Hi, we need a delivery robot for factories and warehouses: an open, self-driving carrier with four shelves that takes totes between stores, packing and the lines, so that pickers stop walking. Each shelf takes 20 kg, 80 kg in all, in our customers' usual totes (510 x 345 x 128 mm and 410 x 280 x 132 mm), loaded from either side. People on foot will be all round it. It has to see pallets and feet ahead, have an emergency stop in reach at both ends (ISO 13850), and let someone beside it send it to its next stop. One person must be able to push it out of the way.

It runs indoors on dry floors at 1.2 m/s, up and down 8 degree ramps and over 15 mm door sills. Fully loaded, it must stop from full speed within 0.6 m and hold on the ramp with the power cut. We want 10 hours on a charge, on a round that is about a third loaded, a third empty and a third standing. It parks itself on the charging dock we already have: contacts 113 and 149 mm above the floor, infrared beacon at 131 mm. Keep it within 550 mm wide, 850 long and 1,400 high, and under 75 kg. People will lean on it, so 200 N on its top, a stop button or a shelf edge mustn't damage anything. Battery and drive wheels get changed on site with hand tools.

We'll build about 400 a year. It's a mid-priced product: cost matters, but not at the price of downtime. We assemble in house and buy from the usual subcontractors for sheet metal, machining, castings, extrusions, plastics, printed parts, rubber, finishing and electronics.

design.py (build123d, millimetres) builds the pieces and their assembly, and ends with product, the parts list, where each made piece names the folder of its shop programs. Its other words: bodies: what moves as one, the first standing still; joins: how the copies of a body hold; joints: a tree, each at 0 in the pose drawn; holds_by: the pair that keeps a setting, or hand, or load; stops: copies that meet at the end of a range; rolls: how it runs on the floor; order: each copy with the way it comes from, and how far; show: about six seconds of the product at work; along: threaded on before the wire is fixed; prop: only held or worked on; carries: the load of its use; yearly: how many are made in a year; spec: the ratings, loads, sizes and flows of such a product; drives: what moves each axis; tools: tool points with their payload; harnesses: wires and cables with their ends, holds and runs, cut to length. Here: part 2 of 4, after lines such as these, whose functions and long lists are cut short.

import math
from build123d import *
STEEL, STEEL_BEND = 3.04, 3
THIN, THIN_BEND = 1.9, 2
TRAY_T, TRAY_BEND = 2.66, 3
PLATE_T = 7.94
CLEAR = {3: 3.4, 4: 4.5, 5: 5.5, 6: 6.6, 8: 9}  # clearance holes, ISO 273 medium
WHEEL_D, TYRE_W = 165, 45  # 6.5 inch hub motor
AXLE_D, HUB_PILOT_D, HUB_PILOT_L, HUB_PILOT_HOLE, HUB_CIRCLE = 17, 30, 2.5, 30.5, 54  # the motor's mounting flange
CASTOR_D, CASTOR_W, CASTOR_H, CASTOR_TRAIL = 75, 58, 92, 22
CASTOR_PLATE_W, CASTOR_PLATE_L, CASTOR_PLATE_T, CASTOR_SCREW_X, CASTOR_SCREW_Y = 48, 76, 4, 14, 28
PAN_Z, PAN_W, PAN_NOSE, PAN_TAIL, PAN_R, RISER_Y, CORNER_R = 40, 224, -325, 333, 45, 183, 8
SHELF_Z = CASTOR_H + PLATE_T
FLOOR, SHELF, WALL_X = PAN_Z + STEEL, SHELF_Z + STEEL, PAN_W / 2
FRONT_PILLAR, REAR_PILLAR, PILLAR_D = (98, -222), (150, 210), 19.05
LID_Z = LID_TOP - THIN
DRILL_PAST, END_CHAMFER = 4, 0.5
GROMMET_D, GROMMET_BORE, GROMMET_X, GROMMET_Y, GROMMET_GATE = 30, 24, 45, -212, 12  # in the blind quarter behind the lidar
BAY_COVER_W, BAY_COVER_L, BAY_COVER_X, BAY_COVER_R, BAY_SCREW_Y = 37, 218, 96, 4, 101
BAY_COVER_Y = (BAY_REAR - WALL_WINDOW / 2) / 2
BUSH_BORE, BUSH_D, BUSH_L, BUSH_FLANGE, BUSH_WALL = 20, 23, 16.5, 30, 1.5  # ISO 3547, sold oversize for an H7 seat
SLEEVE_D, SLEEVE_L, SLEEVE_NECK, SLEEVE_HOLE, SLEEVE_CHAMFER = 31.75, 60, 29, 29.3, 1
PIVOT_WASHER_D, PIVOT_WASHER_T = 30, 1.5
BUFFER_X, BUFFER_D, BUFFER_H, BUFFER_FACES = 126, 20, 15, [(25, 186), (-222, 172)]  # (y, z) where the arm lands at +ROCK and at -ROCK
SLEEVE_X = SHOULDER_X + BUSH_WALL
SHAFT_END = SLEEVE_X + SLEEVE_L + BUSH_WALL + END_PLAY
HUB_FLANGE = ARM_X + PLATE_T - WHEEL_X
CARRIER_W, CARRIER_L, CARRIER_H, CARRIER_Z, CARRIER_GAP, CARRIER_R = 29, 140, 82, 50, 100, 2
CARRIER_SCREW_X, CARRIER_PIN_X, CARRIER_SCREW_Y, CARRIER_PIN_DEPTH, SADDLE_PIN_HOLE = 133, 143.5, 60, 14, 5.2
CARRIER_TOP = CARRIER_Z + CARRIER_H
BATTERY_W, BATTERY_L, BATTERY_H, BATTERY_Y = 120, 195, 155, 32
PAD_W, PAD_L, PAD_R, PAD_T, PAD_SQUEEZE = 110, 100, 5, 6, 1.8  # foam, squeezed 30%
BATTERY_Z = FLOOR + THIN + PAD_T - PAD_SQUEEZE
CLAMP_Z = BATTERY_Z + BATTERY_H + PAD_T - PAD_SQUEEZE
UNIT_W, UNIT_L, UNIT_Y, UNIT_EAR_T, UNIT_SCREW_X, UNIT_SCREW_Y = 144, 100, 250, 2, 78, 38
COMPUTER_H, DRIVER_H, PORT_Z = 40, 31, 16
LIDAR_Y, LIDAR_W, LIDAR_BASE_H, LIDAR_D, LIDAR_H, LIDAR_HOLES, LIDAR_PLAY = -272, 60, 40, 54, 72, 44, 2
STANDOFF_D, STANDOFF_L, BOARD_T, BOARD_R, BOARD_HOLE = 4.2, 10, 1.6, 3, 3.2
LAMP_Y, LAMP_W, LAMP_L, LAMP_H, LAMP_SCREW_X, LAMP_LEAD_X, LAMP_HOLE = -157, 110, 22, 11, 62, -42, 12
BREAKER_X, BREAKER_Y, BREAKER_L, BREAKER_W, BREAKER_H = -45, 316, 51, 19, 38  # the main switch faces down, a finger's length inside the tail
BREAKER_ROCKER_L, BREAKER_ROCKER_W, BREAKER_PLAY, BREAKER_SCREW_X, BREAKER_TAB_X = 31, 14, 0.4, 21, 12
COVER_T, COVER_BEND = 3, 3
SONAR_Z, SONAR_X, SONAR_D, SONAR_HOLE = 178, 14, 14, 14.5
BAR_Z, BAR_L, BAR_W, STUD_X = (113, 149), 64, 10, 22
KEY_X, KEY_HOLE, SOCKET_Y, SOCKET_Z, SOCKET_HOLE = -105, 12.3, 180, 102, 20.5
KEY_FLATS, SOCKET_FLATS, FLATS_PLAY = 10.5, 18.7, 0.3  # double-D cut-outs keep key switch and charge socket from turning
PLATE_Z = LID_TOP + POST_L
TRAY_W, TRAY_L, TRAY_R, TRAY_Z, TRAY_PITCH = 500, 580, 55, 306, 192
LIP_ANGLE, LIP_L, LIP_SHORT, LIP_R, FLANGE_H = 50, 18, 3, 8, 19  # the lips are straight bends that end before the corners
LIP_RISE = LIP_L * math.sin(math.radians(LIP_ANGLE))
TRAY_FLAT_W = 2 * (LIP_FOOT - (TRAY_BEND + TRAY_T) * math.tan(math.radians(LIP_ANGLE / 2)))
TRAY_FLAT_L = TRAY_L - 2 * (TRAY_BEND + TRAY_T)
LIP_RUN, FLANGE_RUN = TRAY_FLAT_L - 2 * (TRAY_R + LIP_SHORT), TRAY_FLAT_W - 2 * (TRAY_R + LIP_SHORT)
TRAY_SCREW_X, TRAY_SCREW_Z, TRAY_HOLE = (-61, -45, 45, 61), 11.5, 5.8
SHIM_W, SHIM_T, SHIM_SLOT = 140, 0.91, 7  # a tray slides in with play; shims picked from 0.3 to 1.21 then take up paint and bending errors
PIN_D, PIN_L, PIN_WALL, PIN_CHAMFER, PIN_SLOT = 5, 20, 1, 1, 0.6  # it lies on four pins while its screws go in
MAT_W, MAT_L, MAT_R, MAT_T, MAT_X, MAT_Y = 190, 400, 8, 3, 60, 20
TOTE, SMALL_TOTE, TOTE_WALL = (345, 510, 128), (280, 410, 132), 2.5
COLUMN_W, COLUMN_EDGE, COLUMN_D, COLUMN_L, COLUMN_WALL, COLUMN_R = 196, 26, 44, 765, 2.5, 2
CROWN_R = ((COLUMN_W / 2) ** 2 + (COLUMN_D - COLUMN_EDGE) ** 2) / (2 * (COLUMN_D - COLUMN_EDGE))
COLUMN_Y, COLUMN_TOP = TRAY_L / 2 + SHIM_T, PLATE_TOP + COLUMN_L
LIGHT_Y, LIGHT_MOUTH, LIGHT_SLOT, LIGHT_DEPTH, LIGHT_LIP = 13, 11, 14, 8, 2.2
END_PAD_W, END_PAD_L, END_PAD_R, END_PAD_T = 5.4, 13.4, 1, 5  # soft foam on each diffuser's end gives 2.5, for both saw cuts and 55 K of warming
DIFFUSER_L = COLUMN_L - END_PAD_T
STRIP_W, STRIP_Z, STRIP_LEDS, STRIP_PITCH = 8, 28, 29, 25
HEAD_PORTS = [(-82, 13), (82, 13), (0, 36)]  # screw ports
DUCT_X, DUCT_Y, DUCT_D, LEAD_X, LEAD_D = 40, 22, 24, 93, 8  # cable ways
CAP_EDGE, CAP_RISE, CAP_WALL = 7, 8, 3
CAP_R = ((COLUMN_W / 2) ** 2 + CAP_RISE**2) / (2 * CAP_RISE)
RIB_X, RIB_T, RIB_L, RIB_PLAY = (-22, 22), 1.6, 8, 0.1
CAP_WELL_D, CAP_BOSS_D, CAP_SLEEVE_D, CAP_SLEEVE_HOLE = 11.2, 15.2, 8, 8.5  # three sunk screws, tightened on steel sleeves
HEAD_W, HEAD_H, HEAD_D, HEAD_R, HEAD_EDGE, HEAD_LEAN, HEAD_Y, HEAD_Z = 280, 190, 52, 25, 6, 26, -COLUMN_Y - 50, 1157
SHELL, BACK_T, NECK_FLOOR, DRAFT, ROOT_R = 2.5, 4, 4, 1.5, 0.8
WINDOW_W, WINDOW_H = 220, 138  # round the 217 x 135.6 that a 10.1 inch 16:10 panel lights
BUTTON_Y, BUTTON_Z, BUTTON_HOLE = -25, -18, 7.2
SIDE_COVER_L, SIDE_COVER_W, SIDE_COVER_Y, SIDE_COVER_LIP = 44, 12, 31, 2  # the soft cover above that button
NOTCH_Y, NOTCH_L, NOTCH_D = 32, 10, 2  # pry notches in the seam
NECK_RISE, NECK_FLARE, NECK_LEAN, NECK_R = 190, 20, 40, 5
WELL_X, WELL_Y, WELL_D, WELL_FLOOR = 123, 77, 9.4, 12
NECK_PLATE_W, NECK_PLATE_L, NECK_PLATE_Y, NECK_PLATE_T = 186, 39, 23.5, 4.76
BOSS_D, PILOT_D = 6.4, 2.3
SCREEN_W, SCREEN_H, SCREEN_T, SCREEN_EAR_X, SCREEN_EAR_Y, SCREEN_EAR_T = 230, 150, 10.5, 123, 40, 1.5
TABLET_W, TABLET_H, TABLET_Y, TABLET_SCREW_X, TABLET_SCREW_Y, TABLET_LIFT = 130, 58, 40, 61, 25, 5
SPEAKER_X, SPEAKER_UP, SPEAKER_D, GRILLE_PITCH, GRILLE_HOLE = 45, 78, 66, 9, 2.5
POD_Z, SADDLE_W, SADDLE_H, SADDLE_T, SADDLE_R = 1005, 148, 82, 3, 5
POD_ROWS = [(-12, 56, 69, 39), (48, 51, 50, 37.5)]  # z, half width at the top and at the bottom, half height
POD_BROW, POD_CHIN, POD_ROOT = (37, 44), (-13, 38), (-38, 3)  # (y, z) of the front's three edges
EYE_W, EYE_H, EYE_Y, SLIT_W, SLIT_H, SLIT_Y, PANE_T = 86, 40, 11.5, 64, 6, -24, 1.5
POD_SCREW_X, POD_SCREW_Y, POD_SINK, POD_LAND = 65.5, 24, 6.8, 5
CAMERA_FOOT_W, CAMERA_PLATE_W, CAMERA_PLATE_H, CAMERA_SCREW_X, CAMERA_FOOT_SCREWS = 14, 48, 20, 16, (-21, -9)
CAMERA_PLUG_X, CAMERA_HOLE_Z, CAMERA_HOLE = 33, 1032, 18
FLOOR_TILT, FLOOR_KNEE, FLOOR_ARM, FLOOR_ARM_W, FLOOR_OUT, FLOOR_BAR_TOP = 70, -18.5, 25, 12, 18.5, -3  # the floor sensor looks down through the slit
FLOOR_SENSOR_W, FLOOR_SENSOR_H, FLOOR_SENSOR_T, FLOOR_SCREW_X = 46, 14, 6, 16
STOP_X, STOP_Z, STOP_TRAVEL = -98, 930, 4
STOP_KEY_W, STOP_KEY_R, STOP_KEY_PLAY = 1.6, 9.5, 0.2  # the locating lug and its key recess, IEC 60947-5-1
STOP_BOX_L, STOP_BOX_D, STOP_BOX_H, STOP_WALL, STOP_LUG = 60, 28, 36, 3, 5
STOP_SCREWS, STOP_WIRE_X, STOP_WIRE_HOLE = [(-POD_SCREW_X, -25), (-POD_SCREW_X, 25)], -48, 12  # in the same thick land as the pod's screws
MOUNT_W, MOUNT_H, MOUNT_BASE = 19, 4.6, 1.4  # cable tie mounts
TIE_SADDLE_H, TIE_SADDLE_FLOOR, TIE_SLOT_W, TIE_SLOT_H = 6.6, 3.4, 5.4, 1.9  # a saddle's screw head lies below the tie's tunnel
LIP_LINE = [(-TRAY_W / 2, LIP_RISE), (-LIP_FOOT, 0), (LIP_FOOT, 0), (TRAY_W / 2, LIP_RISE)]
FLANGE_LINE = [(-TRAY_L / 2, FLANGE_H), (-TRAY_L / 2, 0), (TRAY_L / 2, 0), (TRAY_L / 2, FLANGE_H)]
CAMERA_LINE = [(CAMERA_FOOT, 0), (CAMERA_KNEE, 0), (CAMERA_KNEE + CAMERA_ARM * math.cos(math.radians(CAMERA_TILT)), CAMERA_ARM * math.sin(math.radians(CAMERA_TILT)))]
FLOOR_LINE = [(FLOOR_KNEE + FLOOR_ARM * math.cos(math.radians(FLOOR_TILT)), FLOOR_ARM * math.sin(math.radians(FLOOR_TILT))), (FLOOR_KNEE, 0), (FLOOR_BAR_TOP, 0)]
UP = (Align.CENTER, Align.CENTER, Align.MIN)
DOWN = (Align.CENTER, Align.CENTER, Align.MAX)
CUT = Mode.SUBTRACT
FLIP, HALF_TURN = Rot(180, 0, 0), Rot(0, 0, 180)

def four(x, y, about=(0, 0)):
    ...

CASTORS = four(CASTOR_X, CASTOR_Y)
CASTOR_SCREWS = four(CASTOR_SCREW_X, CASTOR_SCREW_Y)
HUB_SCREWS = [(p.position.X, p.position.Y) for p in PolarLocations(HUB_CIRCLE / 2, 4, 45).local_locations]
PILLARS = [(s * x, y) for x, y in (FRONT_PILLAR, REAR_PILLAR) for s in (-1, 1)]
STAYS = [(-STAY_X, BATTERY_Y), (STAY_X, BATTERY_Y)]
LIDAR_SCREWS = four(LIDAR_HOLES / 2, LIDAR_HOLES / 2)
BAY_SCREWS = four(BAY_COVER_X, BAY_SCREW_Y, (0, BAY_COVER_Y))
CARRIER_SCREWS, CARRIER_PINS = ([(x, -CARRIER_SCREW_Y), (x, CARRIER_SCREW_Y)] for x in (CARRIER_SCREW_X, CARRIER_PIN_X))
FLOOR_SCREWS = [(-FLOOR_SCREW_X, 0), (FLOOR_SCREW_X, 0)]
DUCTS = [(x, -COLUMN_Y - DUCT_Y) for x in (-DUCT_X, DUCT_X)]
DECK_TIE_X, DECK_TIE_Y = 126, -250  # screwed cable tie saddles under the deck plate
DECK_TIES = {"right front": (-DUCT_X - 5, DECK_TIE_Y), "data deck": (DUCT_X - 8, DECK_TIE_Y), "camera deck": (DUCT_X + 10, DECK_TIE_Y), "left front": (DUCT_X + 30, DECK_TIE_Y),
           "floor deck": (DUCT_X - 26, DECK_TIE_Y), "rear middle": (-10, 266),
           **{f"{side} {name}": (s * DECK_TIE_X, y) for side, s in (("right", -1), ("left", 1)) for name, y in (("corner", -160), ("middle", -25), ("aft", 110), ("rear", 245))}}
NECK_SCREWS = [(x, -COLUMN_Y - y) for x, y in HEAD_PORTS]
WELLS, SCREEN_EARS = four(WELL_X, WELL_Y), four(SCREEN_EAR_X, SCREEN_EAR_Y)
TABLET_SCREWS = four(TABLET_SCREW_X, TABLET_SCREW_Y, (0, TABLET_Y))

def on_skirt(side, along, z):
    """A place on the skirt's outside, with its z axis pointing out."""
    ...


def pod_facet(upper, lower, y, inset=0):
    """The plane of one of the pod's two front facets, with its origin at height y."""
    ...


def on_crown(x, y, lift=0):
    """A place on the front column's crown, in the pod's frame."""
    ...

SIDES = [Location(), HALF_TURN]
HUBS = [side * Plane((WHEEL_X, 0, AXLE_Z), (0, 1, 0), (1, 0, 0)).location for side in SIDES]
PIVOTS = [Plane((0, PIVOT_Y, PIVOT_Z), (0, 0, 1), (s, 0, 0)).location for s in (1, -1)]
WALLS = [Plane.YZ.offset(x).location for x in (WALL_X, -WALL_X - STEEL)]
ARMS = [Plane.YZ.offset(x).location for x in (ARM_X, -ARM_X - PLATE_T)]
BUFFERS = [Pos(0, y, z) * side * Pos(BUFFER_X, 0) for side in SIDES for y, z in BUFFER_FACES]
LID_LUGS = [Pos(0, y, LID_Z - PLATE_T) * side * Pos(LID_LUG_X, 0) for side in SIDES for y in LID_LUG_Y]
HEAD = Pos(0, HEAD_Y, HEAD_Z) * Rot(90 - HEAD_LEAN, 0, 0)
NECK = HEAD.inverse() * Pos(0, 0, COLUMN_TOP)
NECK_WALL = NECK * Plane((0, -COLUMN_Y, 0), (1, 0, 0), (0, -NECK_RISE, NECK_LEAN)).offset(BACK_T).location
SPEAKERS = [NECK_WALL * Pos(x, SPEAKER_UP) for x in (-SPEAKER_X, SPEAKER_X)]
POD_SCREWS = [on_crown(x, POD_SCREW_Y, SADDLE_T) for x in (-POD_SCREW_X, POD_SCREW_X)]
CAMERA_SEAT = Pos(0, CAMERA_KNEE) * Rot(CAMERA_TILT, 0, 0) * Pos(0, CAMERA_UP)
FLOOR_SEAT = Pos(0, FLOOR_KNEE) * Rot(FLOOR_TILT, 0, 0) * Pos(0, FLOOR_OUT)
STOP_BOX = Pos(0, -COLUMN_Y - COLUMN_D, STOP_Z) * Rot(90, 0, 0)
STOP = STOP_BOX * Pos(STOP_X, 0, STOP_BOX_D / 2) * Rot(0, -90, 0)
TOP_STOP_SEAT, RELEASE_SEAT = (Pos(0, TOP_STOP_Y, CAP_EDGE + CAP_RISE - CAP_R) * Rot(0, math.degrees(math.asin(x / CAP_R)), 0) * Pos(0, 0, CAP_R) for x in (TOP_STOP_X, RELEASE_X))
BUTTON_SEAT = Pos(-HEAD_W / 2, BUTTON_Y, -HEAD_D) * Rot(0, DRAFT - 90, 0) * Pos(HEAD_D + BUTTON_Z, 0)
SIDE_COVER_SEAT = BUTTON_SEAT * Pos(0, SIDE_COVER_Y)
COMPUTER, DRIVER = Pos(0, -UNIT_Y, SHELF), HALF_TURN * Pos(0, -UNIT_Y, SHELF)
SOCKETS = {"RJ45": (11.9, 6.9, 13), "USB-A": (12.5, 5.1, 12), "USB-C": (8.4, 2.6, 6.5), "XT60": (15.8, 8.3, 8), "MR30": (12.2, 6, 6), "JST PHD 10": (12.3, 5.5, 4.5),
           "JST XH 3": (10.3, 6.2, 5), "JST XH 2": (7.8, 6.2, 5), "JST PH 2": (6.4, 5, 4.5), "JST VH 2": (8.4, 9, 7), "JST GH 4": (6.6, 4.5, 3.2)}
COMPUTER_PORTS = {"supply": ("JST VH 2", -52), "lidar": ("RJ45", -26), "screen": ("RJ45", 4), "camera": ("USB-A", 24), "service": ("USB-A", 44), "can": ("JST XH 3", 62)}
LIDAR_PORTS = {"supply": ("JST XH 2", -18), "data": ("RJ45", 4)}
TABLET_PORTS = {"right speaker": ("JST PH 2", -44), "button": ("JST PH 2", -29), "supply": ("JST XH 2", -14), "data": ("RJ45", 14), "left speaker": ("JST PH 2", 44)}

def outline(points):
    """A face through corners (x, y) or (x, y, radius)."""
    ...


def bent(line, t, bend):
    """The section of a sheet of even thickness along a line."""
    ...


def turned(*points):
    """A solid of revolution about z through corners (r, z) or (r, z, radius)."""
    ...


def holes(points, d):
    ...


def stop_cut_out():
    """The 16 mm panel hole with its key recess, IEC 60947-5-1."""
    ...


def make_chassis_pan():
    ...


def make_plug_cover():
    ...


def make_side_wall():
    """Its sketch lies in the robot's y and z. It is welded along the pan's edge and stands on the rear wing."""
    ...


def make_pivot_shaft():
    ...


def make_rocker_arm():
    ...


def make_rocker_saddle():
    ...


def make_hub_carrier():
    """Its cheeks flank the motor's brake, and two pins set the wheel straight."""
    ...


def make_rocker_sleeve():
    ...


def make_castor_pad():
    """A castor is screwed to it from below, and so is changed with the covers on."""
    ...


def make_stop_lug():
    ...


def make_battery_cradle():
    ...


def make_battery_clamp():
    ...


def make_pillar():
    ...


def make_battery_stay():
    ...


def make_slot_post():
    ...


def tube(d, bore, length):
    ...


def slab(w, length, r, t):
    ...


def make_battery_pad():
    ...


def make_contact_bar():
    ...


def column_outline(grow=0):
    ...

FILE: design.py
def diffuser_section():
    foot, face, step, top = LIGHT_SLOT / 2 - 0.3, LIGHT_MOUTH / 2 - 0.3, LIGHT_DEPTH - LIGHT_LIP - 0.3, LIGHT_DEPTH + 0.4
    half = [(0, foot - 1.1), (0, foot, 0.3), (step, foot, 0.4), (step, face), (top, face, 1)]
    room = [(top - 1.1, face - 1.1), (step - 1.1, face - 1.1), (step - 1.1, foot - 1.1)]
    other = [(p[0], -p[1], *p[2:]) for p in room + half]
    return outline(room + half + other[::-1])


def make_diffuser():
    with BuildPart() as part:
        extrude(diffuser_section(), DIFFUSER_L)
    return part.part


def make_diffuser_pad():
    return slab(END_PAD_W, END_PAD_L, END_PAD_R, END_PAD_T)


def cap_arch(drop):
    return Plane.XZ * holes([(0, CAP_EDGE + CAP_RISE - CAP_R)], 2 * (CAP_R - drop))


def cap_body(inset):
    with BuildPart() as part:
        extrude(column_outline(-inset), CAP_EDGE + CAP_RISE + 1, taper=DRAFT)
        extrude(cap_arch(inset), 2 * COLUMN_D, both=True, mode=Mode.INTERSECT)
        fillet(part.faces().sort_by(Axis.Z)[-1].edges(), 0.6 if inset else 1.5)
    return part.part


def cap_well():
    """The room for a screw and its head."""
    top, r = CAP_EDGE + CAP_RISE, CAP_WELL_D / 2
    return turned((0, 0), (CAP_SLEEVE_HOLE / 2, 0), (CAP_SLEEVE_HOLE / 2, CAP_WALL), (r, CAP_WALL), (r + taper(top - CAP_WALL, 1), top), (0, top))


def cap_moulding():
    """Two ribs enter the column's ducts, and three bosses stand on its screw ports."""
    top = CAP_EDGE + CAP_RISE
    with BuildPart() as bosses:
        with Locations(*HEAD_PORTS):
            Cone(CAP_BOSS_D / 2, CAP_BOSS_D / 2 + taper(top, 1), top, align=UP)
        add(cap_body(CAP_WALL / 2), mode=Mode.INTERSECT)
    well = cap_well()
    with BuildPart() as ribs:
        with BuildSketch(Plane.XY.offset(top)):
            add(column_outline(-COLUMN_WALL - RIB_PLAY))
            with Locations(*[(x, 0) for x in RIB_X]):
                Rectangle(RIB_T, 2 * COLUMN_D, mode=Mode.INTERSECT)
        extrude(amount=-top - RIB_L, taper=0.55)
        extrude(cap_arch(CAP_WALL - 1), 2 * COLUMN_D, both=True, mode=Mode.INTERSECT)
    with BuildPart() as part:
        add(cap_body(0))
        add(cap_body(CAP_WALL), mode=CUT)
        add(ribs.part)
        add(bosses.part)
        with Locations(*HEAD_PORTS):
            add(well, mode=CUT)
    return part.part


def make_column_cap():
    with BuildPart() as part:
        add(cap_moulding())
        extrude(TOP_STOP_SEAT * stop_cut_out(), CAP_WALL + 1, both=True, mode=CUT)
        with Locations(RELEASE_SEAT):
            Hole(KEY_HOLE / 2, CAP_WALL + 1)
    return part.part


def make_tray():
    with BuildPart() as part:
        with BuildSketch():
            RectangleRounded(TRAY_FLAT_W, TRAY_FLAT_L, TRAY_R)
        extrude(amount=TRAY_T)
        extrude(Plane.XZ * bent(LIP_LINE, TRAY_T, TRAY_BEND), LIP_RUN / 2, both=True)
        extrude(Plane.YZ * bent(FLANGE_LINE, TRAY_T, TRAY_BEND), FLANGE_RUN / 2, both=True)
        fillet(part.edges().filter_by(lambda e: abs(e.length - TRAY_T) < 0.01 and e.center().Z > LIP_RISE), LIP_R)
        extrude(Plane.XZ * holes([(x, TRAY_SCREW_Z) for x in TRAY_SCREW_X], TRAY_HOLE), TRAY_L, both=True, mode=CUT)
    return part.part


def make_tray_shim():
    """Its slots drop over the tray's screws."""
    with BuildPart() as part:
        with BuildSketch():
            RectangleRounded(SHIM_W, FLANGE_H, 2, align=(Align.CENTER, Align.MIN))
            with Locations(*[(x, 0) for x in TRAY_SCREW_X]):
                SlotOverall(2 * TRAY_SCREW_Z + TRAY_HOLE, SHIM_SLOT, 90, mode=CUT)
        extrude(amount=SHIM_T)
    return part.part


def make_tray_mat():
    return slab(MAT_W, MAT_L, MAT_R, MAT_T)


def make_stop_box():
    """Its open back is hollowed to the front column's crown."""
    with BuildPart() as part:
        with Locations((STOP_X, 0, -COLUMN_EDGE)):
            Box(STOP_BOX_L, STOP_BOX_H, COLUMN_EDGE + STOP_BOX_D, align=(Align.MIN, Align.CENTER, Align.MIN))
        fillet(part.edges().filter_by(lambda e: e.center().Z > 1 - COLUMN_EDGE), 3)
        with BuildSketch(Plane(on_crown(STOP_SCREWS[0][0], 0))):  # a lug above and one below
            SlotCenterToCenter(STOP_SCREWS[1][1] - STOP_SCREWS[0][1], 12, 90)
        extrude(amount=STOP_LUG, both=True)
        with Locations((STOP_X + STOP_WALL, 0, -COLUMN_EDGE)):
            Box(STOP_BOX_L - 2 * STOP_WALL, STOP_BOX_H - 2 * STOP_WALL, COLUMN_EDGE + STOP_BOX_D - STOP_WALL, align=(Align.MIN, Align.CENTER, Align.MIN), mode=CUT)
        add(crown(0), mode=CUT)
        extrude(STOP_BOX.inverse() * STOP * stop_cut_out(), -STOP_WALL, mode=CUT)
        with Locations(*[on_crown(x, y, STOP_LUG) for x, y in STOP_SCREWS]):
            Hole(1.8, STOP_LUG + 1)
    return part.part


# ---------------------------------------------------------------- head and pod


def taper(height, angle=DRAFT):
    return height * math.tan(math.radians(angle))


def boss(d, height, draft):
    """A moulded boss with a fillet at its root."""
    r = d / 2
    return turned((0, -1), (r + 2 * ROOT_R, -1), (r + 2 * ROOT_R, 0), (r, 0, ROOT_R), (r - taper(height, draft), height), (0, height))


def bezel_body(inset):
    with BuildPart() as part:
        with BuildSketch(Plane.XY.offset(-HEAD_D)):
            RectangleRounded(HEAD_W - 2 * inset, HEAD_H - 2 * inset, HEAD_R - inset)
        extrude(amount=HEAD_D - inset, taper=DRAFT)
        fillet(part.edges().group_by(Axis.Z)[-1], HEAD_EDGE - inset)
    return part.part


def pry_notches():
    half, flare = NOTCH_L / 2, taper(NOTCH_D, 15)
    with BuildPart() as part:
        notch = outline([(-half, 0), (half, 0), (half - flare, NOTCH_D, 1), (flare - half, NOTCH_D, 1)])
        extrude([Plane.YZ * (Pos(y, -HEAD_D) * notch) for y in (-NOTCH_Y, NOTCH_Y)], HEAD_W / 2 + 3, both=True)
    return part.part


def side_opening(grow=0):
    with BuildSketch() as sketch:
        SlotCenterToCenter(SIDE_COVER_L - SIDE_COVER_W, SIDE_COVER_W - 2 * (SIDE_COVER_LIP - grow), 90)
    return sketch.sketch


def bezel_moulding():
    with BuildPart() as part:
        add(bezel_body(0))
        add(bezel_body(SHELL), mode=CUT)
        add(pry_notches(), mode=CUT)
        with BuildSketch(Plane.XY.offset(-SHELL)):
            RectangleRounded(WINDOW_W, WINDOW_H, 2)
        extrude(amount=SHELL, taper=-15, mode=CUT)
        for points, height in ((WELLS, WELL_FLOOR - SHELL), (SCREEN_EARS, SCREEN_T - SCREEN_EAR_T)):  # screw bosses
            screw_boss = FLIP * boss(BOSS_D, height, 0.75)
            with Locations(*[(x, y, -SHELL) for x, y in points]):
                add(screw_boss)
                Cone(PILOT_D / 2 + 0.05, PILOT_D / 2 + 0.05 - taper(height, 0.55), height, align=DOWN, mode=CUT)
    return part.part


def make_head_bezel():
    with BuildPart() as part:
        add(bezel_moulding())
        with Locations(BUTTON_SEAT):
            Hole(BUTTON_HOLE / 2, SHELL + 1)
        extrude(SIDE_COVER_SEAT * side_opening(), SHELL + 1, both=True, mode=CUT)
    return part.part


def neck_body(inset, floor):
    """The wedge that rises from the column's top to the back of the head."""
    foot, top = (COLUMN_W / 2 - inset + NECK_FLARE * z / NECK_RISE for z in (floor, NECK_RISE))
    wall = Plane(NECK_WALL).offset(inset - BACK_T)
    with BuildPart() as part:
        extrude(NECK * Pos(0, -COLUMN_Y) * (Plane.XZ * outline([(-foot, floor), (foot, floor), (top, NECK_RISE), (-top, NECK_RISE)])), 2 * COLUMN_D, both=True)
        split(bisect_by=wall)
        fillet(part.faces().filter_by(wall).edges().filter_by(lambda e: abs(e.center().X) > 1), NECK_R - inset)
        split(bisect_by=Plane.XY.offset(-HEAD_D), keep=Keep.BOTTOM)
    return part.part


def screw_well():
    """The room for a corner screw and its driver."""
    mouth, seat = -HEAD_D - BACK_T, -WELL_FLOOR - SHELL
    return turned((0, mouth), (WELL_D / 2, mouth), (WELL_D / 2 - taper(seat - mouth, 1), seat), (CLEAR[3] / 2, seat), (CLEAR[3] / 2, -WELL_FLOOR), (0, -WELL_FLOOR))


def grille_pins():
    spots = [(0, 0)] + [(k * GRILLE_PITCH * math.cos(j * math.pi / 3 / k), k * GRILLE_PITCH * math.sin(j * math.pi / 3 / k)) for k in (1, 2, 3) for j in range(6 * k)]
    with BuildPart() as part:
        with Locations(*[(speaker * Pos(x, y, -BACK_T / 2)).position for speaker in SPEAKERS for x, y in spots]):
            Cylinder(GRILLE_HOLE / 2, BACK_T + 2)
    return part.part


def head_back_moulding():
    lip, rim = SHELL + 0.3, SPEAKER_D / 2 + 0.2
    well, seat = screw_well(), turned((rim - 0.4, -1), (rim + 3.4, -1), (rim + 2.2, 2), (rim + 0.8, 2))
    well_boss = boss(WELL_D + 4, HEAD_D - WELL_FLOOR, 1)
    with BuildPart() as tongue:  # it locates the bezel
        for inset, angle, mode in ((lip, 5, Mode.ADD), (lip + 1.8, -5, CUT)):
            with BuildSketch(Plane.XY.offset(-HEAD_D)):
                RectangleRounded(HEAD_W - 2 * inset, HEAD_H - 2 * inset, HEAD_R - inset)
            extrude(amount=2.5, taper=angle, mode=mode)
        with Locations((0, -HEAD_H / 2, -HEAD_D)):
            Box(COLUMN_W + NECK_FLARE, HEAD_R, HEAD_R, mode=CUT)
    with BuildPart() as part:
        with BuildSketch(Plane.XY.offset(-HEAD_D)):
            RectangleRounded(HEAD_W, HEAD_H, HEAD_R)
        extrude(amount=-BACK_T)
        fillet(part.edges().group_by(Axis.Z)[0], 1.2)
        add(neck_body(0, 0))
        add(neck_body(BACK_T, NECK_FLOOR), mode=CUT)
        add(tongue.part)
        with Locations(*[(x, y, -HEAD_D) for x, y in WELLS]):
            add(well_boss)
        with Locations(*WELLS):
            add(well, mode=CUT)
        with Locations(*SPEAKERS):
            add(seat)
        add(grille_pins(), mode=CUT)
    return part.part


def make_head_back():
    with BuildPart() as part:
        add(head_back_moulding())
        for points, d in ((NECK_SCREWS, CLEAR[6]), (DUCTS, DUCT_D)):
            extrude(NECK * holes(points, d), NECK_FLOOR + 1, both=True, mode=CUT)
    return part.part


def make_neck_plate():
    """It clamps the neck's floor out to its walls, so that a push on the head doesn't bend the plastic."""
    with BuildPart() as part:
        with BuildSketch():
            with Locations((0, NECK_PLATE_Y)):
                RectangleRounded(NECK_PLATE_W, NECK_PLATE_L, 4)
            add(holes(HEAD_PORTS, CLEAR[6]), mode=CUT)
            add(holes([(-DUCT_X, DUCT_Y), (DUCT_X, DUCT_Y)], DUCT_D + 2), mode=CUT)
        extrude(amount=NECK_PLATE_T)
    return part.part


def crown(lift):
    """The cylinder of the column's outer face, in the pod's frame."""
    with BuildPart() as part:
        extrude(Plane.XZ * holes([(0, -CROWN_R)], 2 * (CROWN_R + lift)), SADDLE_H, both=True)
    return part.part


def pod_body(inset):
    with BuildPart() as part:
        sections = []
        for z, top, bottom, high in POD_ROWS:
            top, bottom, high, r = top - inset, bottom - inset, high - inset, 6 - inset
            sections.append(Pos(0, 0, z) * outline([(-bottom, -high, r), (bottom, -high, r), (top, high, r), (-top, high, r)]))
        loft(sections, ruled=True)
        for upper, lower in ((POD_BROW, POD_CHIN), (POD_CHIN, POD_ROOT)):
            split(bisect_by=pod_facet(upper, lower, 0, inset), keep=Keep.BOTTOM)
        fillet(part.faces().filter_by(lambda f: f.normal_at().Z > 0.5).edges(), SHELL + ROOT_R - inset)
    return part.part


def pod_moulding():
    with BuildPart() as part:
        with BuildSketch():
            RectangleRounded(SADDLE_W, SADDLE_H, SADDLE_R)
        extrude(amount=COLUMN_EDGE, both=True)
        add(crown(SADDLE_T), mode=Mode.INTERSECT)
        add(pod_body(0))
        add(pod_body(SHELL), mode=CUT)
        add(crown(0), mode=CUT)
        for w, h, y, z in ((EYE_W, EYE_H, EYE_Y, POD_CHIN[1] - 4), (SLIT_W, SLIT_H, SLIT_Y, POD_ROOT[1] + 8)):
            with BuildSketch(Plane.XY.offset(z)):
                with Locations((0, y)):
                    RectangleRounded(w, h, 2)
            extrude(amount=20, taper=-3, mode=CUT)
    return part.part


def make_sensor_pod():
    with BuildPart() as part:
        add(pod_moulding())
        with Locations(*POD_SCREWS):
            CounterSinkHole(CLEAR[3] / 2, POD_SINK / 2, SADDLE_T + 1, 90)
    return part.part


def make_camera_window():
    return slab(EYE_W + 7, EYE_H + 4, 4, PANE_T)


def make_slit_window():
    return slab(SLIT_W + 10, 3 * SLIT_H, 2, PANE_T)


def floor_bar():
    """The strip across the bracket's foot from which the floor sensor's two arms rise."""
    with BuildSketch() as sketch:
        with Locations((0, FLOOR_BAR_TOP)):
            Rectangle(2 * FLOOR_SCREW_X, 8, align=(Align.CENTER, Align.MAX))
    return sketch.sketch


def make_camera_bracket():
    with BuildPart() as part:
        extrude(Plane.YZ * bent(CAMERA_LINE, THIN, THIN_BEND), CAMERA_FOOT_W / 2, both=True)
        with BuildSketch(Plane(CAMERA_SEAT)):
            RectangleRounded(CAMERA_PLATE_W, CAMERA_PLATE_H, 3)
            add(holes([(-CAMERA_SCREW_X, 0), (CAMERA_SCREW_X, 0)], CLEAR[3]), mode=CUT)
        extrude(amount=THIN)
        extrude(floor_bar(), THIN)
        extrude([Plane.YZ.offset(x) * bent(FLOOR_LINE, THIN, THIN_BEND) for x, _ in FLOOR_SCREWS], FLOOR_ARM_W / 2, both=True)
        extrude(FLOOR_SEAT * holes(FLOOR_SCREWS, 3), -THIN, mode=CUT)
        extrude(holes([(0, y) for y in CAMERA_FOOT_SCREWS], CLEAR[3]), THIN, mode=CUT)
    return part.part



RIM_R, ROTOR_R, MAGNET_R, STATOR_R, STACK, STACK_Z = 68, 62, 56, 55.3, 45, -8.5
HUB_BEARING_D, HUB_BEARING_W, HUB_BEARING_Z = 35, 10, (-40, 9)  # 6003-2RS
BRAKE_R, HUB_THREAD, HUB_END = 47, 11, HUB_FLANGE - HUB_PILOT_L


def make_hub_tyre():
    return turned((RIM_R, -TYRE_W / 2), (WHEEL_D / 2, -TYRE_W / 2, 9), (WHEEL_D / 2, TYRE_W / 2, 9), (RIM_R, TYRE_W / 2))


def make_hub_rim():
    seat = HUB_BEARING_D / 2
    return turned((0, 21), (14, 21), (14, 19), (seat, 19), (seat, 9), (22, 9), (22, 19), (ROTOR_R, 19), (ROTOR_R, -36), (RIM_R, -36), (RIM_R, 22), (26, 22), (22, 24), (0, 24))


def make_hub_cover():
    seat = HUB_BEARING_D / 2
    return turned((14, -42), (22, -42), (26, -39), (RIM_R, -39), (RIM_R, -36), (22, -36), (22, -30), (seat, -30), (seat, -40), (14, -40))


def make_hub_rotor():
    with BuildPart() as part:
        with BuildSketch():
            Circle(ROTOR_R)
            Circle(MAGNET_R, mode=CUT)
            with PolarLocations(MAGNET_R, 30):
                Rectangle(6, 1.5, mode=CUT)
        extrude(amount=STACK / 2, both=True)
    return part.part


def make_hub_stator():
    with BuildPart() as part:
        with BuildSketch():
            Circle(STATOR_R)
            Circle(31, mode=CUT)
            with PolarLocations(48, 27):
                Rectangle(18, 4.5, mode=CUT)
        extrude(amount=STACK / 2, both=True)
        add(turned((10, -7), (15, -7), (15, -2), (32, -2), (32, 2), (15, 2), (15, 7), (10, 7)))
    return part.part


def make_hub_winding():
    with BuildPart() as part:
        with PolarLocations(46, 27):
            Box(12, 4.4, STACK)
        end_turns = tube(106, 78, 3.5)
        with Locations((0, 0, STACK / 2), (0, 0, -STACK / 2 - 3.5)):
            add(end_turns)
    return part.part


def make_hub_axle():
    r = AXLE_D / 2
    return turned((0, HUB_END), (r, HUB_END), (r, -30), (10, -30), (10, 9), (r, 9), (r, 19), (0, 19))


def make_hub_brake():
    """The brake's magnet body, with its coil and springs, is the motor's mounting flange."""
    r, pilot = AXLE_D / 2, HUB_PILOT_D / 2
    with BuildPart() as part:
        add(turned((r, HUB_END), (pilot - END_CHAMFER, HUB_END), (pilot, HUB_END + END_CHAMFER), (pilot, HUB_FLANGE), (BRAKE_R, HUB_FLANGE, 1), (BRAKE_R, -40),
                   (27, -40), (27, -42.5), (43, -42.5), (43, -46.5), (r, -46.5)))
        extrude(Pos(0, 0, HUB_FLANGE) * holes(HUB_SCREWS, 6), HUB_THREAD, mode=CUT)
    return part.part


def make_hub_brake_disc():
    return turned((14, -46.3), (42, -46.3), (42, -42.7), (22, -42.7), (22, -42), (14, -42))


def make_castor_plate():
    under = CASTOR_H - CASTOR_PLATE_T
    with BuildPart() as part:
        add(Pos(0, 0, under) * slab(CASTOR_PLATE_W, CASTOR_PLATE_L, 7, CASTOR_PLATE_T))
        add(turned((0, 78), (8, 78), (8, 80), (6, 80), (6, 84), (22, 84), (22, under), (0, under)))
        extrude(holes(CASTOR_SCREWS, CLEAR[6]), CASTOR_H, mode=CUT)
    return part.part


def make_castor_fork():
    with BuildPart() as part:
        add(turned((0, 76), (20, 76), (23, 79), (23, 83.95), (0, 83.95)))
        extrude(Plane.YZ * outline([(-19, 77), (-12, 41, 12), (CASTOR_TRAIL + 14, 17, 13), (CASTOR_TRAIL + 14, 57, 10), (19, 77)]), 6, both=True)
        add(turned((0, 77.5), (8.2, 77.5), (8.2, 80.05), (6.05, 80.05), (6.05, 84), (0, 84)), mode=CUT)
        extrude(Plane.YZ * holes([(CASTOR_TRAIL, CASTOR_D / 2)], 10.1), 6, both=True, mode=CUT)
    return part.part


def make_castor_wheels():
    r, w = CASTOR_D / 2, CASTOR_W / 2
    with BuildPart() as part:
        add(turned((0, 0), (5, 0), (5, 6.2), (10, 6.2), (10, 7), (r, 7, 4), (r, w, 5), (24, w), (22, w - 3), (11, w - 3), (9, w), (0, w)))
        mirror(about=Plane.XY)
    return part.part


# ---------------------------------------------------------------- bought: electrics


def make_battery():
    with BuildPart() as part:
        Box(BATTERY_W, BATTERY_L, BATTERY_H, align=UP)
        fillet(part.edges(), 3)
        loop = Plane.XZ * bent([(-48, BATTERY_H - 2), (-36, BATTERY_H + 7), (36, BATTERY_H + 7), (48, BATTERY_H - 2)], 1.5, 6)
        extrude([Pos(0, y) * loop for y in (-72, 72)], 12.5, both=True)  # two carrying straps
    return part.part

def with_sockets(body, ports, y, z):
    with BuildPart() as part:
        add(body)
        for plug, x in ports.values():
            w, h, deep = SOCKETS[plug]
            with Locations((x, y, z)):
                Box(w, 2 * deep, h, mode=CUT)
            if plug == "XT60":
                extrude(Plane.XZ.offset(-y) * holes([(x - 3.6, z), (x + 3.6, z)], 4.3), deep)
    return part.part


def finned_unit(height, ports):
    with BuildPart() as part:
        add(slab(2 * UNIT_SCREW_X + 12, UNIT_L, 3, UNIT_EAR_T))
        Box(UNIT_W, UNIT_L, height, align=UP)
        with Locations((0, 0, height)):
            with GridLocations(10, 0, 13, 1):
                Box(6, UNIT_L, 5, align=DOWN, mode=CUT)
        extrude(holes(four(UNIT_SCREW_X, UNIT_SCREW_Y), CLEAR[3]), UNIT_EAR_T, mode=CUT)
    return with_sockets(part.part, ports, UNIT_L / 2, PORT_Z)


def make_lidar():
    with BuildPart() as part:
        add(slab(LIDAR_W, LIDAR_W, 5, LIDAR_BASE_H))
        add(turned((0, LIDAR_BASE_H), (LIDAR_D / 2, LIDAR_BASE_H), (LIDAR_D / 2, LIDAR_BASE_H + 9), (LIDAR_D / 2 - 4, LIDAR_H, 2), (0, LIDAR_H)))
        extrude(holes(LIDAR_SCREWS, 3), 7, mode=CUT)
    return with_sockets(part.part, LIDAR_PORTS, LIDAR_W / 2, PORT_Z)


def make_floor_lamp():
    with BuildPart() as part:
        add(slab(LAMP_W, LAMP_L, 4, LAMP_H))
        fillet(part.edges().group_by(Axis.Z)[-1], 3)
        add(slab(2 * LAMP_SCREW_X + 12, 14, 5, UNIT_EAR_T))
        with Locations((LAMP_LEAD_X, 0)):
            Cylinder(LAMP_HOLE / 2 - 0.5, 6, align=DOWN)
        extrude(holes([(-LAMP_SCREW_X, 0), (LAMP_SCREW_X, 0)], CLEAR[3]), UNIT_EAR_T, mode=CUT)
    return part.part


def make_sonar():
    with BuildPart() as part:
        add(Pos(0, 0, -COVER_T - 11) * slab(58, 19, 3, 11))
        probe = turned((0, -COVER_T), (SONAR_D / 2, -COVER_T), (SONAR_D / 2, 0.5), (5.5, 0.5), (5, -0.5), (0, -0.5))
        with Locations((-SONAR_X, 0), (SONAR_X, 0)):
            add(probe)
    return part.part


def make_dock_eye():
    return turned((0, -12), (8, -12), (8, 0), (9.5, 0), (9.5, 1), (8, 2), (6, 2), (5, 1), (0, 1))


def make_charge_socket():
    with BuildPart() as part:
        add(turned((0, -12), (10, -12), (10, 0), (11.5, 0), (11.5, 2), (10, 2), (10, 6), (8.2, 6), (8.2, -4), (0, -4)))
        with Locations((-SOCKET_FLATS / 2 - 1, 0), (SOCKET_FLATS / 2 + 1, 0)):
            Box(2, SOCKET_HOLE, 12, align=DOWN, mode=CUT)
        with Locations((-3.8, 0, -6), (3.8, 0, -6)):
            Cylinder(1.25, 20)
    return part.part


def make_key_switch():
    with BuildPart() as part:
        add(turned((0, -17), (6, -17), (6, 0), (7.5, 0), (7.5, 1.5), (6, 3), (0, 3)))
        extrude(Plane.YZ * outline([(-2.5, 3), (2.5, 3), (2.5, 6), (8, 8, 3), (8, 20, 5), (-8, 20, 5), (-8, 8, 3), (-2.5, 6)]), 1, both=True)
        extrude(Plane.YZ * holes([(0, 15)], 4), 1, both=True, mode=CUT)
        with Locations((-KEY_FLATS / 2 - 1, 0), (KEY_FLATS / 2 + 1, 0)):
            Box(2, KEY_HOLE, 17, align=DOWN, mode=CUT)
        with Locations((-3, 0, -17), (3, 0, -17)):
            Box(0.6, 2.8, 4, align=DOWN)
    return part.part


def make_main_switch():
    half = BREAKER_ROCKER_L / 2
    with BuildPart() as part:
        add(slab(BREAKER_L, BREAKER_W, 1, BREAKER_H))
        extrude(Plane.XZ * outline([(-half, 0), (-half, -3), (0, -3), (half, -7, 1), (half, 0)]), BREAKER_ROCKER_W / 2, both=True)
        extrude(holes([(-BREAKER_SCREW_X, 0), (BREAKER_SCREW_X, 0)], 3), 8, mode=CUT)
        with Locations((-BREAKER_TAB_X, 0, BREAKER_H), (BREAKER_TAB_X, 0, BREAKER_H)):
            Box(6.3, 0.8, 8, align=UP)
    return part.part


def make_release_button():
    with BuildPart() as part:
        add(turned((0, -16), (6, -16), (6, 0), (7, 0), (7, 0.8), (6, 1.5), (4.4, 1.5), (4.4, 1), (0, 1)))
        with Locations((-2.5, 0, -16), (2.5, 0, -16)):
            Box(0.5, 2, 4, align=DOWN)
    return part.part


def make_floor_sensor():
    w, h, deep = SOCKETS["JST GH 4"]
    with BuildPart() as part:
        add(slab(FLOOR_SENSOR_W, FLOOR_SENSOR_H, 2, FLOOR_SENSOR_T))
        with Locations(*[(x, y, FLOOR_SENSOR_T) for x, y in FLOOR_SCREWS]):
            CounterBoreHole(CLEAR[3] / 2, 3.1, FLOOR_SENSOR_T - 3)
        with Locations((-2, 0, FLOOR_SENSOR_T), (2, 0, FLOOR_SENSOR_T)):
            Hole(0.8, 0.3)
        with Locations((FLOOR_SENSOR_W / 2, 0, FLOOR_SENSOR_T / 2)):
            Box(2 * deep, w, h, mode=CUT)
    return part.part


def make_service_port():
    with BuildPart() as part:
        add(slab(36, 13, 2, 1.5))
        Cylinder(6, 14, align=DOWN)
        with Locations(Pos(0, 0, -14) * Rot(0, 0, 90)):
            Box(*SOCKETS["USB-C"], align=UP, mode=CUT)
    return part.part


def make_screen_button():
    with BuildPart() as part:
        add(turned((0, -11), (3.5, -11), (3.5, 0), (4.5, 0), (4.5, 1), (3.3, 1), (3.3, 3, 1), (0, 3)))
        with Locations((0, -1.5, -11), (0, 1.5, -11)):
            Box(2, 0.5, 3, align=DOWN)
    return part.part


def make_stop_body():
    with BuildPart() as part:
        add(turned((0, -28), (7.3, -28), (7.3, -10), (8, -10), (8, 0), (10, 0), (10, 5), (6.05, 5), (6.05, -4 - STOP_TRAVEL), (0, -4 - STOP_TRAVEL)))
        with Locations((STOP_KEY_R, 0)):
            Box(2, STOP_KEY_W, 2.5, align=(Align.MAX, Align.CENTER, Align.MAX))
        with Locations(*[(x, y, -28) for x, y in four(3.5, 3.5)]):
            Box(2.8, 0.5, 5, align=DOWN)
    return part.part


def make_stop_head():
    return turned((0, -4), (6, -4), (6, 12), (15, 13), (15, 22, 4), (0, 25))


def make_light_strip():
    with BuildPart() as part:
        Box(0.6, STRIP_W, STRIP_LEDS * STRIP_PITCH, align=(Align.MIN, Align.CENTER, Align.MIN))
        with Locations(*[(1.3, 0, (k + 0.5) * STRIP_PITCH) for k in range(STRIP_LEDS)]):
            Box(1.6, 5, 5)
    return part.part


def make_touch_screen():  # its board-to-board plug to the screen board is left undrawn
    with BuildPart() as part:
        Box(SCREEN_W, SCREEN_H, SCREEN_T, align=DOWN)
        with BuildSketch(Plane.XY.offset(-SCREEN_T)):
            with Locations((0, -SCREEN_EAR_Y), (0, SCREEN_EAR_Y)):
                SlotCenterToCenter(2 * SCREEN_EAR_X, 10)
            add(holes(SCREEN_EARS, 3.6), mode=CUT)
        extrude(amount=SCREEN_EAR_T)
        with Locations(*[(x, y, -SCREEN_T) for x, y in TABLET_SCREWS]):
            Cylinder(3, TABLET_LIFT, align=DOWN)
            Cylinder(1.5, 2 * TABLET_LIFT, mode=CUT)
    return part.part


def tablet_socket_z(plug):
    return -BOARD_T - SOCKETS[plug][1] / 2 - 1


def make_screen_board():
    with BuildPart() as part:
        with Locations((0, TABLET_Y)):
            Box(TABLET_W, TABLET_H, BOARD_T, align=DOWN)
            with Locations((-10, 8), (32, 12)):
                Box(26, 22, 7, align=DOWN)
        for plug, x in TABLET_PORTS.values():
            w, h, deep = SOCKETS[plug]
            with Locations((x, TABLET_Y - TABLET_H / 2, tablet_socket_z(plug))):
                Box(w + 2, deep + 2, h + 2, align=(Align.CENTER, Align.MIN, Align.CENTER))
                Box(w, 2 * deep, h, mode=CUT)
        extrude(holes(TABLET_SCREWS, CLEAR[3]), -BOARD_T, mode=CUT)
    return part.part


def make_speaker():
    r = SPEAKER_D / 2
    return turned((0, 6), (8, 8), (r - 4, 1.5), (r - 4, 0), (r, 0), (r, 3), (r - 3, 3), (24, 11), (15, 11), (15, 19), (0, 19))


def make_depth_camera():
    w, h, deep = SOCKETS["USB-C"]
    with BuildPart() as part:
        add(slab(82, 20, 3, 20))
        with Locations((-26, 0, 20), (0, 0, 20), (26, 0, 20)):
            Hole(4.5, 1)
        extrude(holes([(-CAMERA_SCREW_X, 0), (CAMERA_SCREW_X, 0)], 3), 6, mode=CUT)
        with Locations((CAMERA_PLUG_X, 0)):
            Box(w, h, deep, align=UP, mode=CUT)
    return part.part


# ---------------------------------------------------------------- bought: small parts and cargo


def make_bush():
    bore, seat, end = BUSH_BORE / 2, BUSH_D / 2, BUSH_WALL - BUSH_L
    return turned((bore, end), (seat - 0.2, end), (seat, end + 0.6), (seat, 0), (BUSH_FLANGE / 2, 0), (BUSH_FLANGE / 2, BUSH_WALL), (bore, BUSH_WALL, 1.35))


def make_spring_pin():
    with BuildPart() as part:
        Cylinder(PIN_D / 2, PIN_L, align=DOWN)
        chamfer(part.edges().filter_by(GeomType.CIRCLE), PIN_CHAMFER, PIN_WALL / 2)
        Hole(PIN_D / 2 - PIN_WALL)
        with Locations((0, -PIN_D / 2)):
            Box(PIN_SLOT, PIN_D, PIN_L, align=DOWN, mode=CUT)
    return part.part


def make_bump_buffer():
    return turned((0, 0), (BUFFER_D / 2, 0, 2), (BUFFER_D / 2, BUFFER_H), (3, BUFFER_H), (3, BUFFER_H + 10), (0, BUFFER_H + 10))


def make_grommet():
    bore, groove = GROMMET_BORE / 2, GROMMET_D / 2
    return turned((bore, -2, 1.5), (groove + 2, -2, 1), (groove + 2, 0), (groove, 0), (groove, THIN), (groove + 2, THIN), (groove + 2, THIN + 2, 1), (bore, THIN + 2, 1.5))  # its slit is left undrawn


def make_duct_bushing():
    bore, seat = DUCT_D / 2 - 1.2, DUCT_D / 2
    return turned((bore, -1.6, 1.2), (seat + 1.5, -1.6), (seat + 1.5, 0), (seat, 0), (seat, PLATE_T), (seat + 0.3, PLATE_T), (seat - 0.3, PLATE_T + 2), (bore, PLATE_T + 2))


def make_side_cover():
    with BuildPart() as part:
        extrude(side_opening(SIDE_COVER_LIP), 0.8)
        extrude(side_opening(), -SHELL)
        extrude(Pos(0, 0, -SHELL) * side_opening(0.5), -1.5)
        chamfer(part.edges().group_by(Axis.Z)[0], 1)
    return part.part


def make_tie_mount():
    with BuildPart() as part:
        add(slab(MOUNT_W, MOUNT_W, 2, MOUNT_BASE))
        Box(9, 5, MOUNT_H, align=UP)
        with Locations((0, 0, MOUNT_BASE)):
            Box(TIE_SLOT_W, 5, TIE_SLOT_H, align=UP, mode=CUT)
    return part.part


def make_tie_saddle():
    with BuildPart() as part:
        add(slab(9.5, 15, 2, TIE_SADDLE_H))
        with Locations((0, 0, TIE_SADDLE_FLOOR)):
            Box(TIE_SLOT_W, 15, TIE_SLOT_H, align=UP, mode=CUT)
        with Locations((0, 0, MOUNT_BASE)):
            Cylinder(3.2, TIE_SADDLE_H, align=UP, mode=CUT)
        Hole(CLEAR[3] / 2)
    return part.part


def screw(d, length, head, key, top):
    """A screw with the given head profile and a hexagon socket."""
    with BuildPart() as part:
        add(turned((0, -length), (0.4 * d, -length), (d / 2, 0.1 * d - length), *head, (0, top)))
        with BuildSketch(Plane.XY.offset(top)):
            RegularPolygon(key / 2, 6, major_radius=False)
        extrude(amount=-0.35 * d, mode=CUT)
    return part.part


def button_screw(d, length):  # ISO 7380
    across, high, key = {3: (5.7, 1.65, 2), 4: (7.6, 2.2, 2.5), 5: (9.5, 2.75, 3), 6: (10.5, 3.3, 4), 8: (14, 4.4, 5)}[d]
    return screw(d, length, [(d / 2, 0), (across / 2, 0), (across / 2, 0.2 * high), (0.32 * across, high, 0.3 * d)], key, high)


def cap_screw(d, length):  # ISO 4762
    across, key = {6: (10, 5), 8: (13, 6)}[d]
    return screw(d, length, [(d / 2, 0), (across / 2, 0), (across / 2, d, 0.5)], key, d)


def sunk_screw(d, length):  # ISO 10642
    return screw(d, length, [(d / 2, -0.62 * d), (1.12 * d, 0)], {3: 2, 8: 5}[d], 0)


def make_tapping_screw():
    with BuildPart() as part:
        add(turned((0, -9.5), (0.3, -9.5), (1.45, -7.2), (1.45, 0), (2.75, 0), (2.75, 2.4, 1), (0, 2.4)))
        with Locations(Pos(0, 0, 2.4), Pos(0, 0, 2.4) * Rot(0, 0, 90)):
            Box(3, 0.7, 1.4, align=DOWN, mode=CUT)
    return part.part


def nut(d, flats, height, collar=0):
    with BuildPart() as part:
        with BuildSketch():
            RegularPolygon(flats / 2, 6, major_radius=False)
        extrude(amount=height)
        Cylinder(flats / 2 - 0.2, height + collar, align=UP)
        Hole(d / 2)
    return part.part


def tote(w, length, height):
    """A stacking box: its foot stands on the ledge inside the rim of the one below."""
    with BuildPart() as part:
        add(slab(w - 16, length - 16, 14, height))
        for z, t in ((height - 5, 5), (height - 28, 3)):
            add(Pos(0, 0, z) * slab(w, length, 20, t))
        with Locations((0, 0, 6)):
            with GridLocations(0, length / 3, 1, 3):
                Box(w - 4, 3, height - 8, align=UP)
            with GridLocations(0.6 * w, 0, 2, 1):
                Box(3, length - 4, height - 8, align=UP)
        add(Pos(0, 0, TOTE_WALL) * slab(w - 16 - 2 * TOTE_WALL, length - 16 - 2 * TOTE_WALL, 14 - TOTE_WALL, height), mode=CUT)
        add(Pos(0, 0, height - 3) * slab(w - 14, length - 14, 15, 3), mode=CUT)
    return part.part


def facing(at, along, normal):
    return Plane(at, along, normal).location


# Cable tie mounts, each with its x axis along the bundle
X, Y, Z, MINUS_X, MINUS_Y, MINUS_Z = (1, 0, 0), (0, 1, 0), (0, 0, 1), (-1, 0, 0), (0, -1, 0), (0, 0, -1)
INSIDE = Pos(0, 0, -COVER_T) * FLIP
TRUNK_Y, TRUNK_Z, MOTOR_TIE_Y, MOTOR_TIE_Z = (-50, 95), 150, 85, 62
LID_TIE_X, LID_TIE_Y, NOSE_TIE_X, SKIRT_TIE_X = 102, (255, 100, -55), 76, 85
MOUNTS = {
    "left motor": ("Side wall-1", facing((WALL_X, MOTOR_TIE_Y, MOTOR_TIE_Z), Y, MINUS_X)),
    "right motor": ("Side wall-2", facing((-WALL_X, MOTOR_TIE_Y, MOTOR_TIE_Z), Y, X)),
    **{f"control {end}": ("Side wall-1", facing((WALL_X, y, TRUNK_Z), Y, MINUS_X)) for end, y in zip(("front", "rear"), TRUNK_Y)},
    **{f"supply {end}": ("Side wall-2", facing((-WALL_X, y, TRUNK_Z), MINUS_Y, X)) for end, y in zip(("front", "rear"), TRUNK_Y)},
    **{f"{loom} {end}": ("Chassis lid-1", facing((s * LID_TIE_X, y, LID_Z), MINUS_Y, MINUS_Z)) for loom, s in (("charge", -1), ("tail", 1)) for end, y in zip(("rear", "middle", "front"), LID_TIE_Y)},
    "charge nose": ("Chassis lid-1", facing((-NOSE_TIE_X, GROMMET_Y, LID_Z), MINUS_Y, MINUS_Z)),
    "nose": ("Chassis lid-1", facing((NOSE_TIE_X, GROMMET_Y, LID_Z), MINUS_Y, MINUS_Z)),
    "flank": ("Chassis lid-1", facing((REAR_PILLAR[0], LID_TIE_Y[0] + 15, LID_Z), X, MINUS_Z)),
    "rear wall": ("Skirt-1", on_skirt("rear", 10, SONAR_Z) * INSIDE),
    "rear corner": ("Skirt-1", on_skirt("rear", -SKIRT_TIE_X, BAR_Z[1]) * INSIDE * Rot(0, 0, 90)),
    "tail wall": ("Skirt-1", on_skirt("rear", SKIRT_TIE_X, BAR_Z[1]) * INSIDE * Rot(0, 0, 90)),
    "front wall": ("Skirt-1", on_skirt("front", -SKIRT_TIE_X, SONAR_Z) * INSIDE * Rot(0, 0, 90)),
    "nose wall": ("Skirt-1", on_skirt("front", SKIRT_TIE_X, SONAR_Z) * INSIDE * HALF_TURN),
    "supply neck": ("Head back-1", HEAD * NECK_WALL * Pos(-DUCT_X, 24) * Rot(0, 0, 90)),
    "data neck": ("Head back-1", HEAD * NECK_WALL * Pos(DUCT_X, 24) * Rot(0, 0, 100)),
}
DECK_TIE_SEATS = {name: facing((x, y, PLATE_Z), MINUS_Y if y == DECK_TIE_Y else Y if abs(x) == DECK_TIE_X else X, MINUS_Z) for name, (x, y) in DECK_TIES.items()}

if __name__ == "__main__":
    m3x6, m3x10, m4x8, m5x10, m6x10, m6x16, m8x16 = (button_screw(*size) for size in ((3, 6), (3, 10), (4, 8), (5, 10), (6, 10), (6, 16), (8, 16)))
    m6x20, post_screw, pod_screw, tapping_screw = cap_screw(6, 20), sunk_screw(8, 80), sunk_screw(3, 8), make_tapping_screw()
    stud, stud_washer, stud_nut, lock_nut, wide_washer = turned((0, 0), (2, 0), (2, 16), (0, 16)), tube(9, 4.3, 0.8), nut(4, 7, 3.2), nut(4, 7, 3.2, 1.8), tube(9, 3.2, 0.8)
    standoff, bush, grommet, tie_mount, eye_nut = tube(STANDOFF_D, 3, STANDOFF_L), make_bush(), make_grommet(), make_tie_mount(), nut(16, 19, 3)
    wall, lug, castor_pad, pillar, stay, post = make_side_wall(), make_stop_lug(), make_castor_pad(), make_pillar(), make_battery_stay(), make_slot_post()
    arm, sleeve, pivot_washer, buffer, pad = make_rocker_arm(), make_rocker_sleeve(), tube(PIVOT_WASHER_D, 8.4, PIVOT_WASHER_T), make_bump_buffer(), make_battery_pad()
    brake, brake_disc, tie_saddle, shim, spring_pin = make_hub_brake(), make_hub_brake_disc(), make_tie_saddle(), make_tray_shim(), make_spring_pin()
    saddle, carrier, carrier_screw, plug_cover, end_pad = make_rocker_saddle(), make_hub_carrier(), cap_screw(8, 90), make_plug_cover(), make_diffuser_pad()
    stop_body, stop_head, stop_nut = make_stop_body(), make_stop_head(), turned((8, -4), (10, -4), (10, 0, 1.5), (8, 0))
    tyre, rim, cover, rotor, stator, winding, axle = make_hub_tyre(), make_hub_rim(), make_hub_cover(), make_hub_rotor(), make_hub_stator(), make_hub_winding(), make_hub_axle()
    encoder, inner_ring, outer_ring = tube(56, 20, 3), tube(25.9, AXLE_D, HUB_BEARING_W), tube(HUB_BEARING_D, 26, HUB_BEARING_W)
    castor_plate, castor_fork, castor_wheels, duct_bushing = make_castor_plate(), make_castor_fork(), make_castor_wheels(), make_duct_bushing()
    tray, diffuser, strip, contact_bar, dock_eye, speaker, large_tote = make_tray(), make_diffuser(), make_light_strip(), make_contact_bar(), make_dock_eye(), make_speaker(), tote(*TOTE)

    assembly = Compound(children=[
        Location() * make_chassis_pan(),  # Chassis pan-1
        *[place * wall for place in WALLS],  # Side wall
        PIVOTS[0] * make_pivot_shaft(),  # Pivot shaft-1
        *[place * Pos(0, 0, BUFFER_H) * lug for place in BUFFERS],  # Stop lug
        *[place * lug for place in LID_LUGS],  # Lid lug
        *[place * buffer for place in BUFFERS],  # Bump buffer
        Pos(0, BATTERY_Y, FLOOR) * make_battery_cradle(),  # Battery cradle-1
        *[Pos(x, y, SHELF) * pillar for x, y in PILLARS],  # Pillar
        *[Pos(x, y, SHELF_Z) * FLIP * m8x16 for x, y in PILLARS],  # Pillar screw
        *[place * arm for place in ARMS],  # Rocker arm
        *[side * Pos(0, 0, CARRIER_TOP) * saddle for side in SIDES],  # Rocker saddle
        *[side * Pos(0, 0, CARRIER_Z) * carrier for side in SIDES],  # Hub carrier
        *[side * Pos(x, y, CARRIER_TOP - CARRIER_PIN_DEPTH + PIN_L) * spring_pin for side in SIDES for x, y in CARRIER_PINS],  # Carrier pin
        *[side * Pos(x, y, CARRIER_Z) * FLIP * carrier_screw for side in SIDES for x, y in CARRIER_SCREWS],  # Carrier screw
        *[Pos(x, BAY_COVER_Y, PAN_Z - THIN) * plug_cover for x in (BAY_COVER_X, -BAY_COVER_X)],  # Plug cover
        *[Pos(x, y, PAN_Z - THIN) * FLIP * m3x6 for x, y in BAY_SCREWS],  # Plug cover screw
        *[pivot * Pos(0, 0, SLEEVE_X) * sleeve for pivot in PIVOTS],  # Rocker sleeve
        *[pivot * Pos(0, 0, SLEEVE_X) * end * bush for pivot in PIVOTS for end in (FLIP, Pos(0, 0, SLEEVE_L))],  # Bush
        *[pivot * Pos(0, 0, SHAFT_END) * pivot_washer for pivot in PIVOTS],  # Pivot washer
        *[pivot * Pos(0, 0, SHAFT_END + PIVOT_WASHER_T) * m8x16 for pivot in PIVOTS],  # Pivot screw
        *[Pos(x, y, CASTOR_H) * castor_pad for x, y in CASTORS],  # Castor pad
        *[Pos(x, y) * castor_plate for x, y in CASTORS],  # Castor plate
        *[Pos(x, y) * castor_fork for x, y in CASTORS],  # Castor fork
        *[Pos(x, y + CASTOR_TRAIL, CASTOR_D / 2) * Rot(0, 90, 0) * castor_wheels for x, y in CASTORS],  # Castor wheels
        *[Pos(x, y, CASTOR_H - CASTOR_PLATE_T) * Pos(*hole) * FLIP * m6x10 for x, y in CASTORS for hole in CASTOR_SCREWS],  # Castor screw
        *[hub * Pos(x, y, HUB_FLANGE - PLATE_T) * FLIP * m6x16 for hub in HUBS for x, y in HUB_SCREWS],  # Motor screw
        *[hub * axle for hub in HUBS],  # Hub axle
        *[hub * brake for hub in HUBS],  # Hub brake
        *[hub * brake_disc for hub in HUBS],  # Hub brake disc
        *[hub * Pos(0, 0, STACK_Z) * stator for hub in HUBS],  # Hub stator
        *[hub * Pos(0, 0, STACK_Z) * winding for hub in HUBS],  # Hub winding
        *[hub * Pos(0, 0, STACK_Z - 10) * encoder for hub in HUBS],  # Hub encoder
        *[hub * Pos(0, 0, z) * inner_ring for hub in HUBS for z in HUB_BEARING_Z],  # Hub bearing inner ring
        *[hub * Pos(0, 0, z) * outer_ring for hub in HUBS for z in HUB_BEARING_Z],  # Hub bearing outer ring
        *[hub * Pos(0, 0, STACK_Z) * rotor for hub in HUBS],  # Hub rotor
        *[hub * rim for hub in HUBS],  # Hub rim
        *[hub * cover for hub in HUBS],  # Hub cover
        *[hub * tyre for hub in HUBS],  # Hub tyre
        *[Pos(0, BATTERY_Y, z) * pad for z in (FLOOR + THIN, CLAMP_Z - PAD_T)],  # Battery pad
        Pos(0, BATTERY_Y, BATTERY_Z) * make_battery(),  # Battery-1
        *[Pos(x, y, FLOOR) * stay for x, y in STAYS],  # Battery stay
        Pos(0, BATTERY_Y, CLAMP_Z) * make_battery_clamp(),  # Battery clamp-1
        *[Pos(x, y, PAN_Z) * FLIP * m6x10 for x, y in STAYS],  # Stay screw
        *[Pos(x, y, CLAMP_Z + STEEL) * m6x10 for x, y in STAYS],  # Clamp screw
        COMPUTER * finned_unit(COMPUTER_H, COMPUTER_PORTS),  # Computer-1
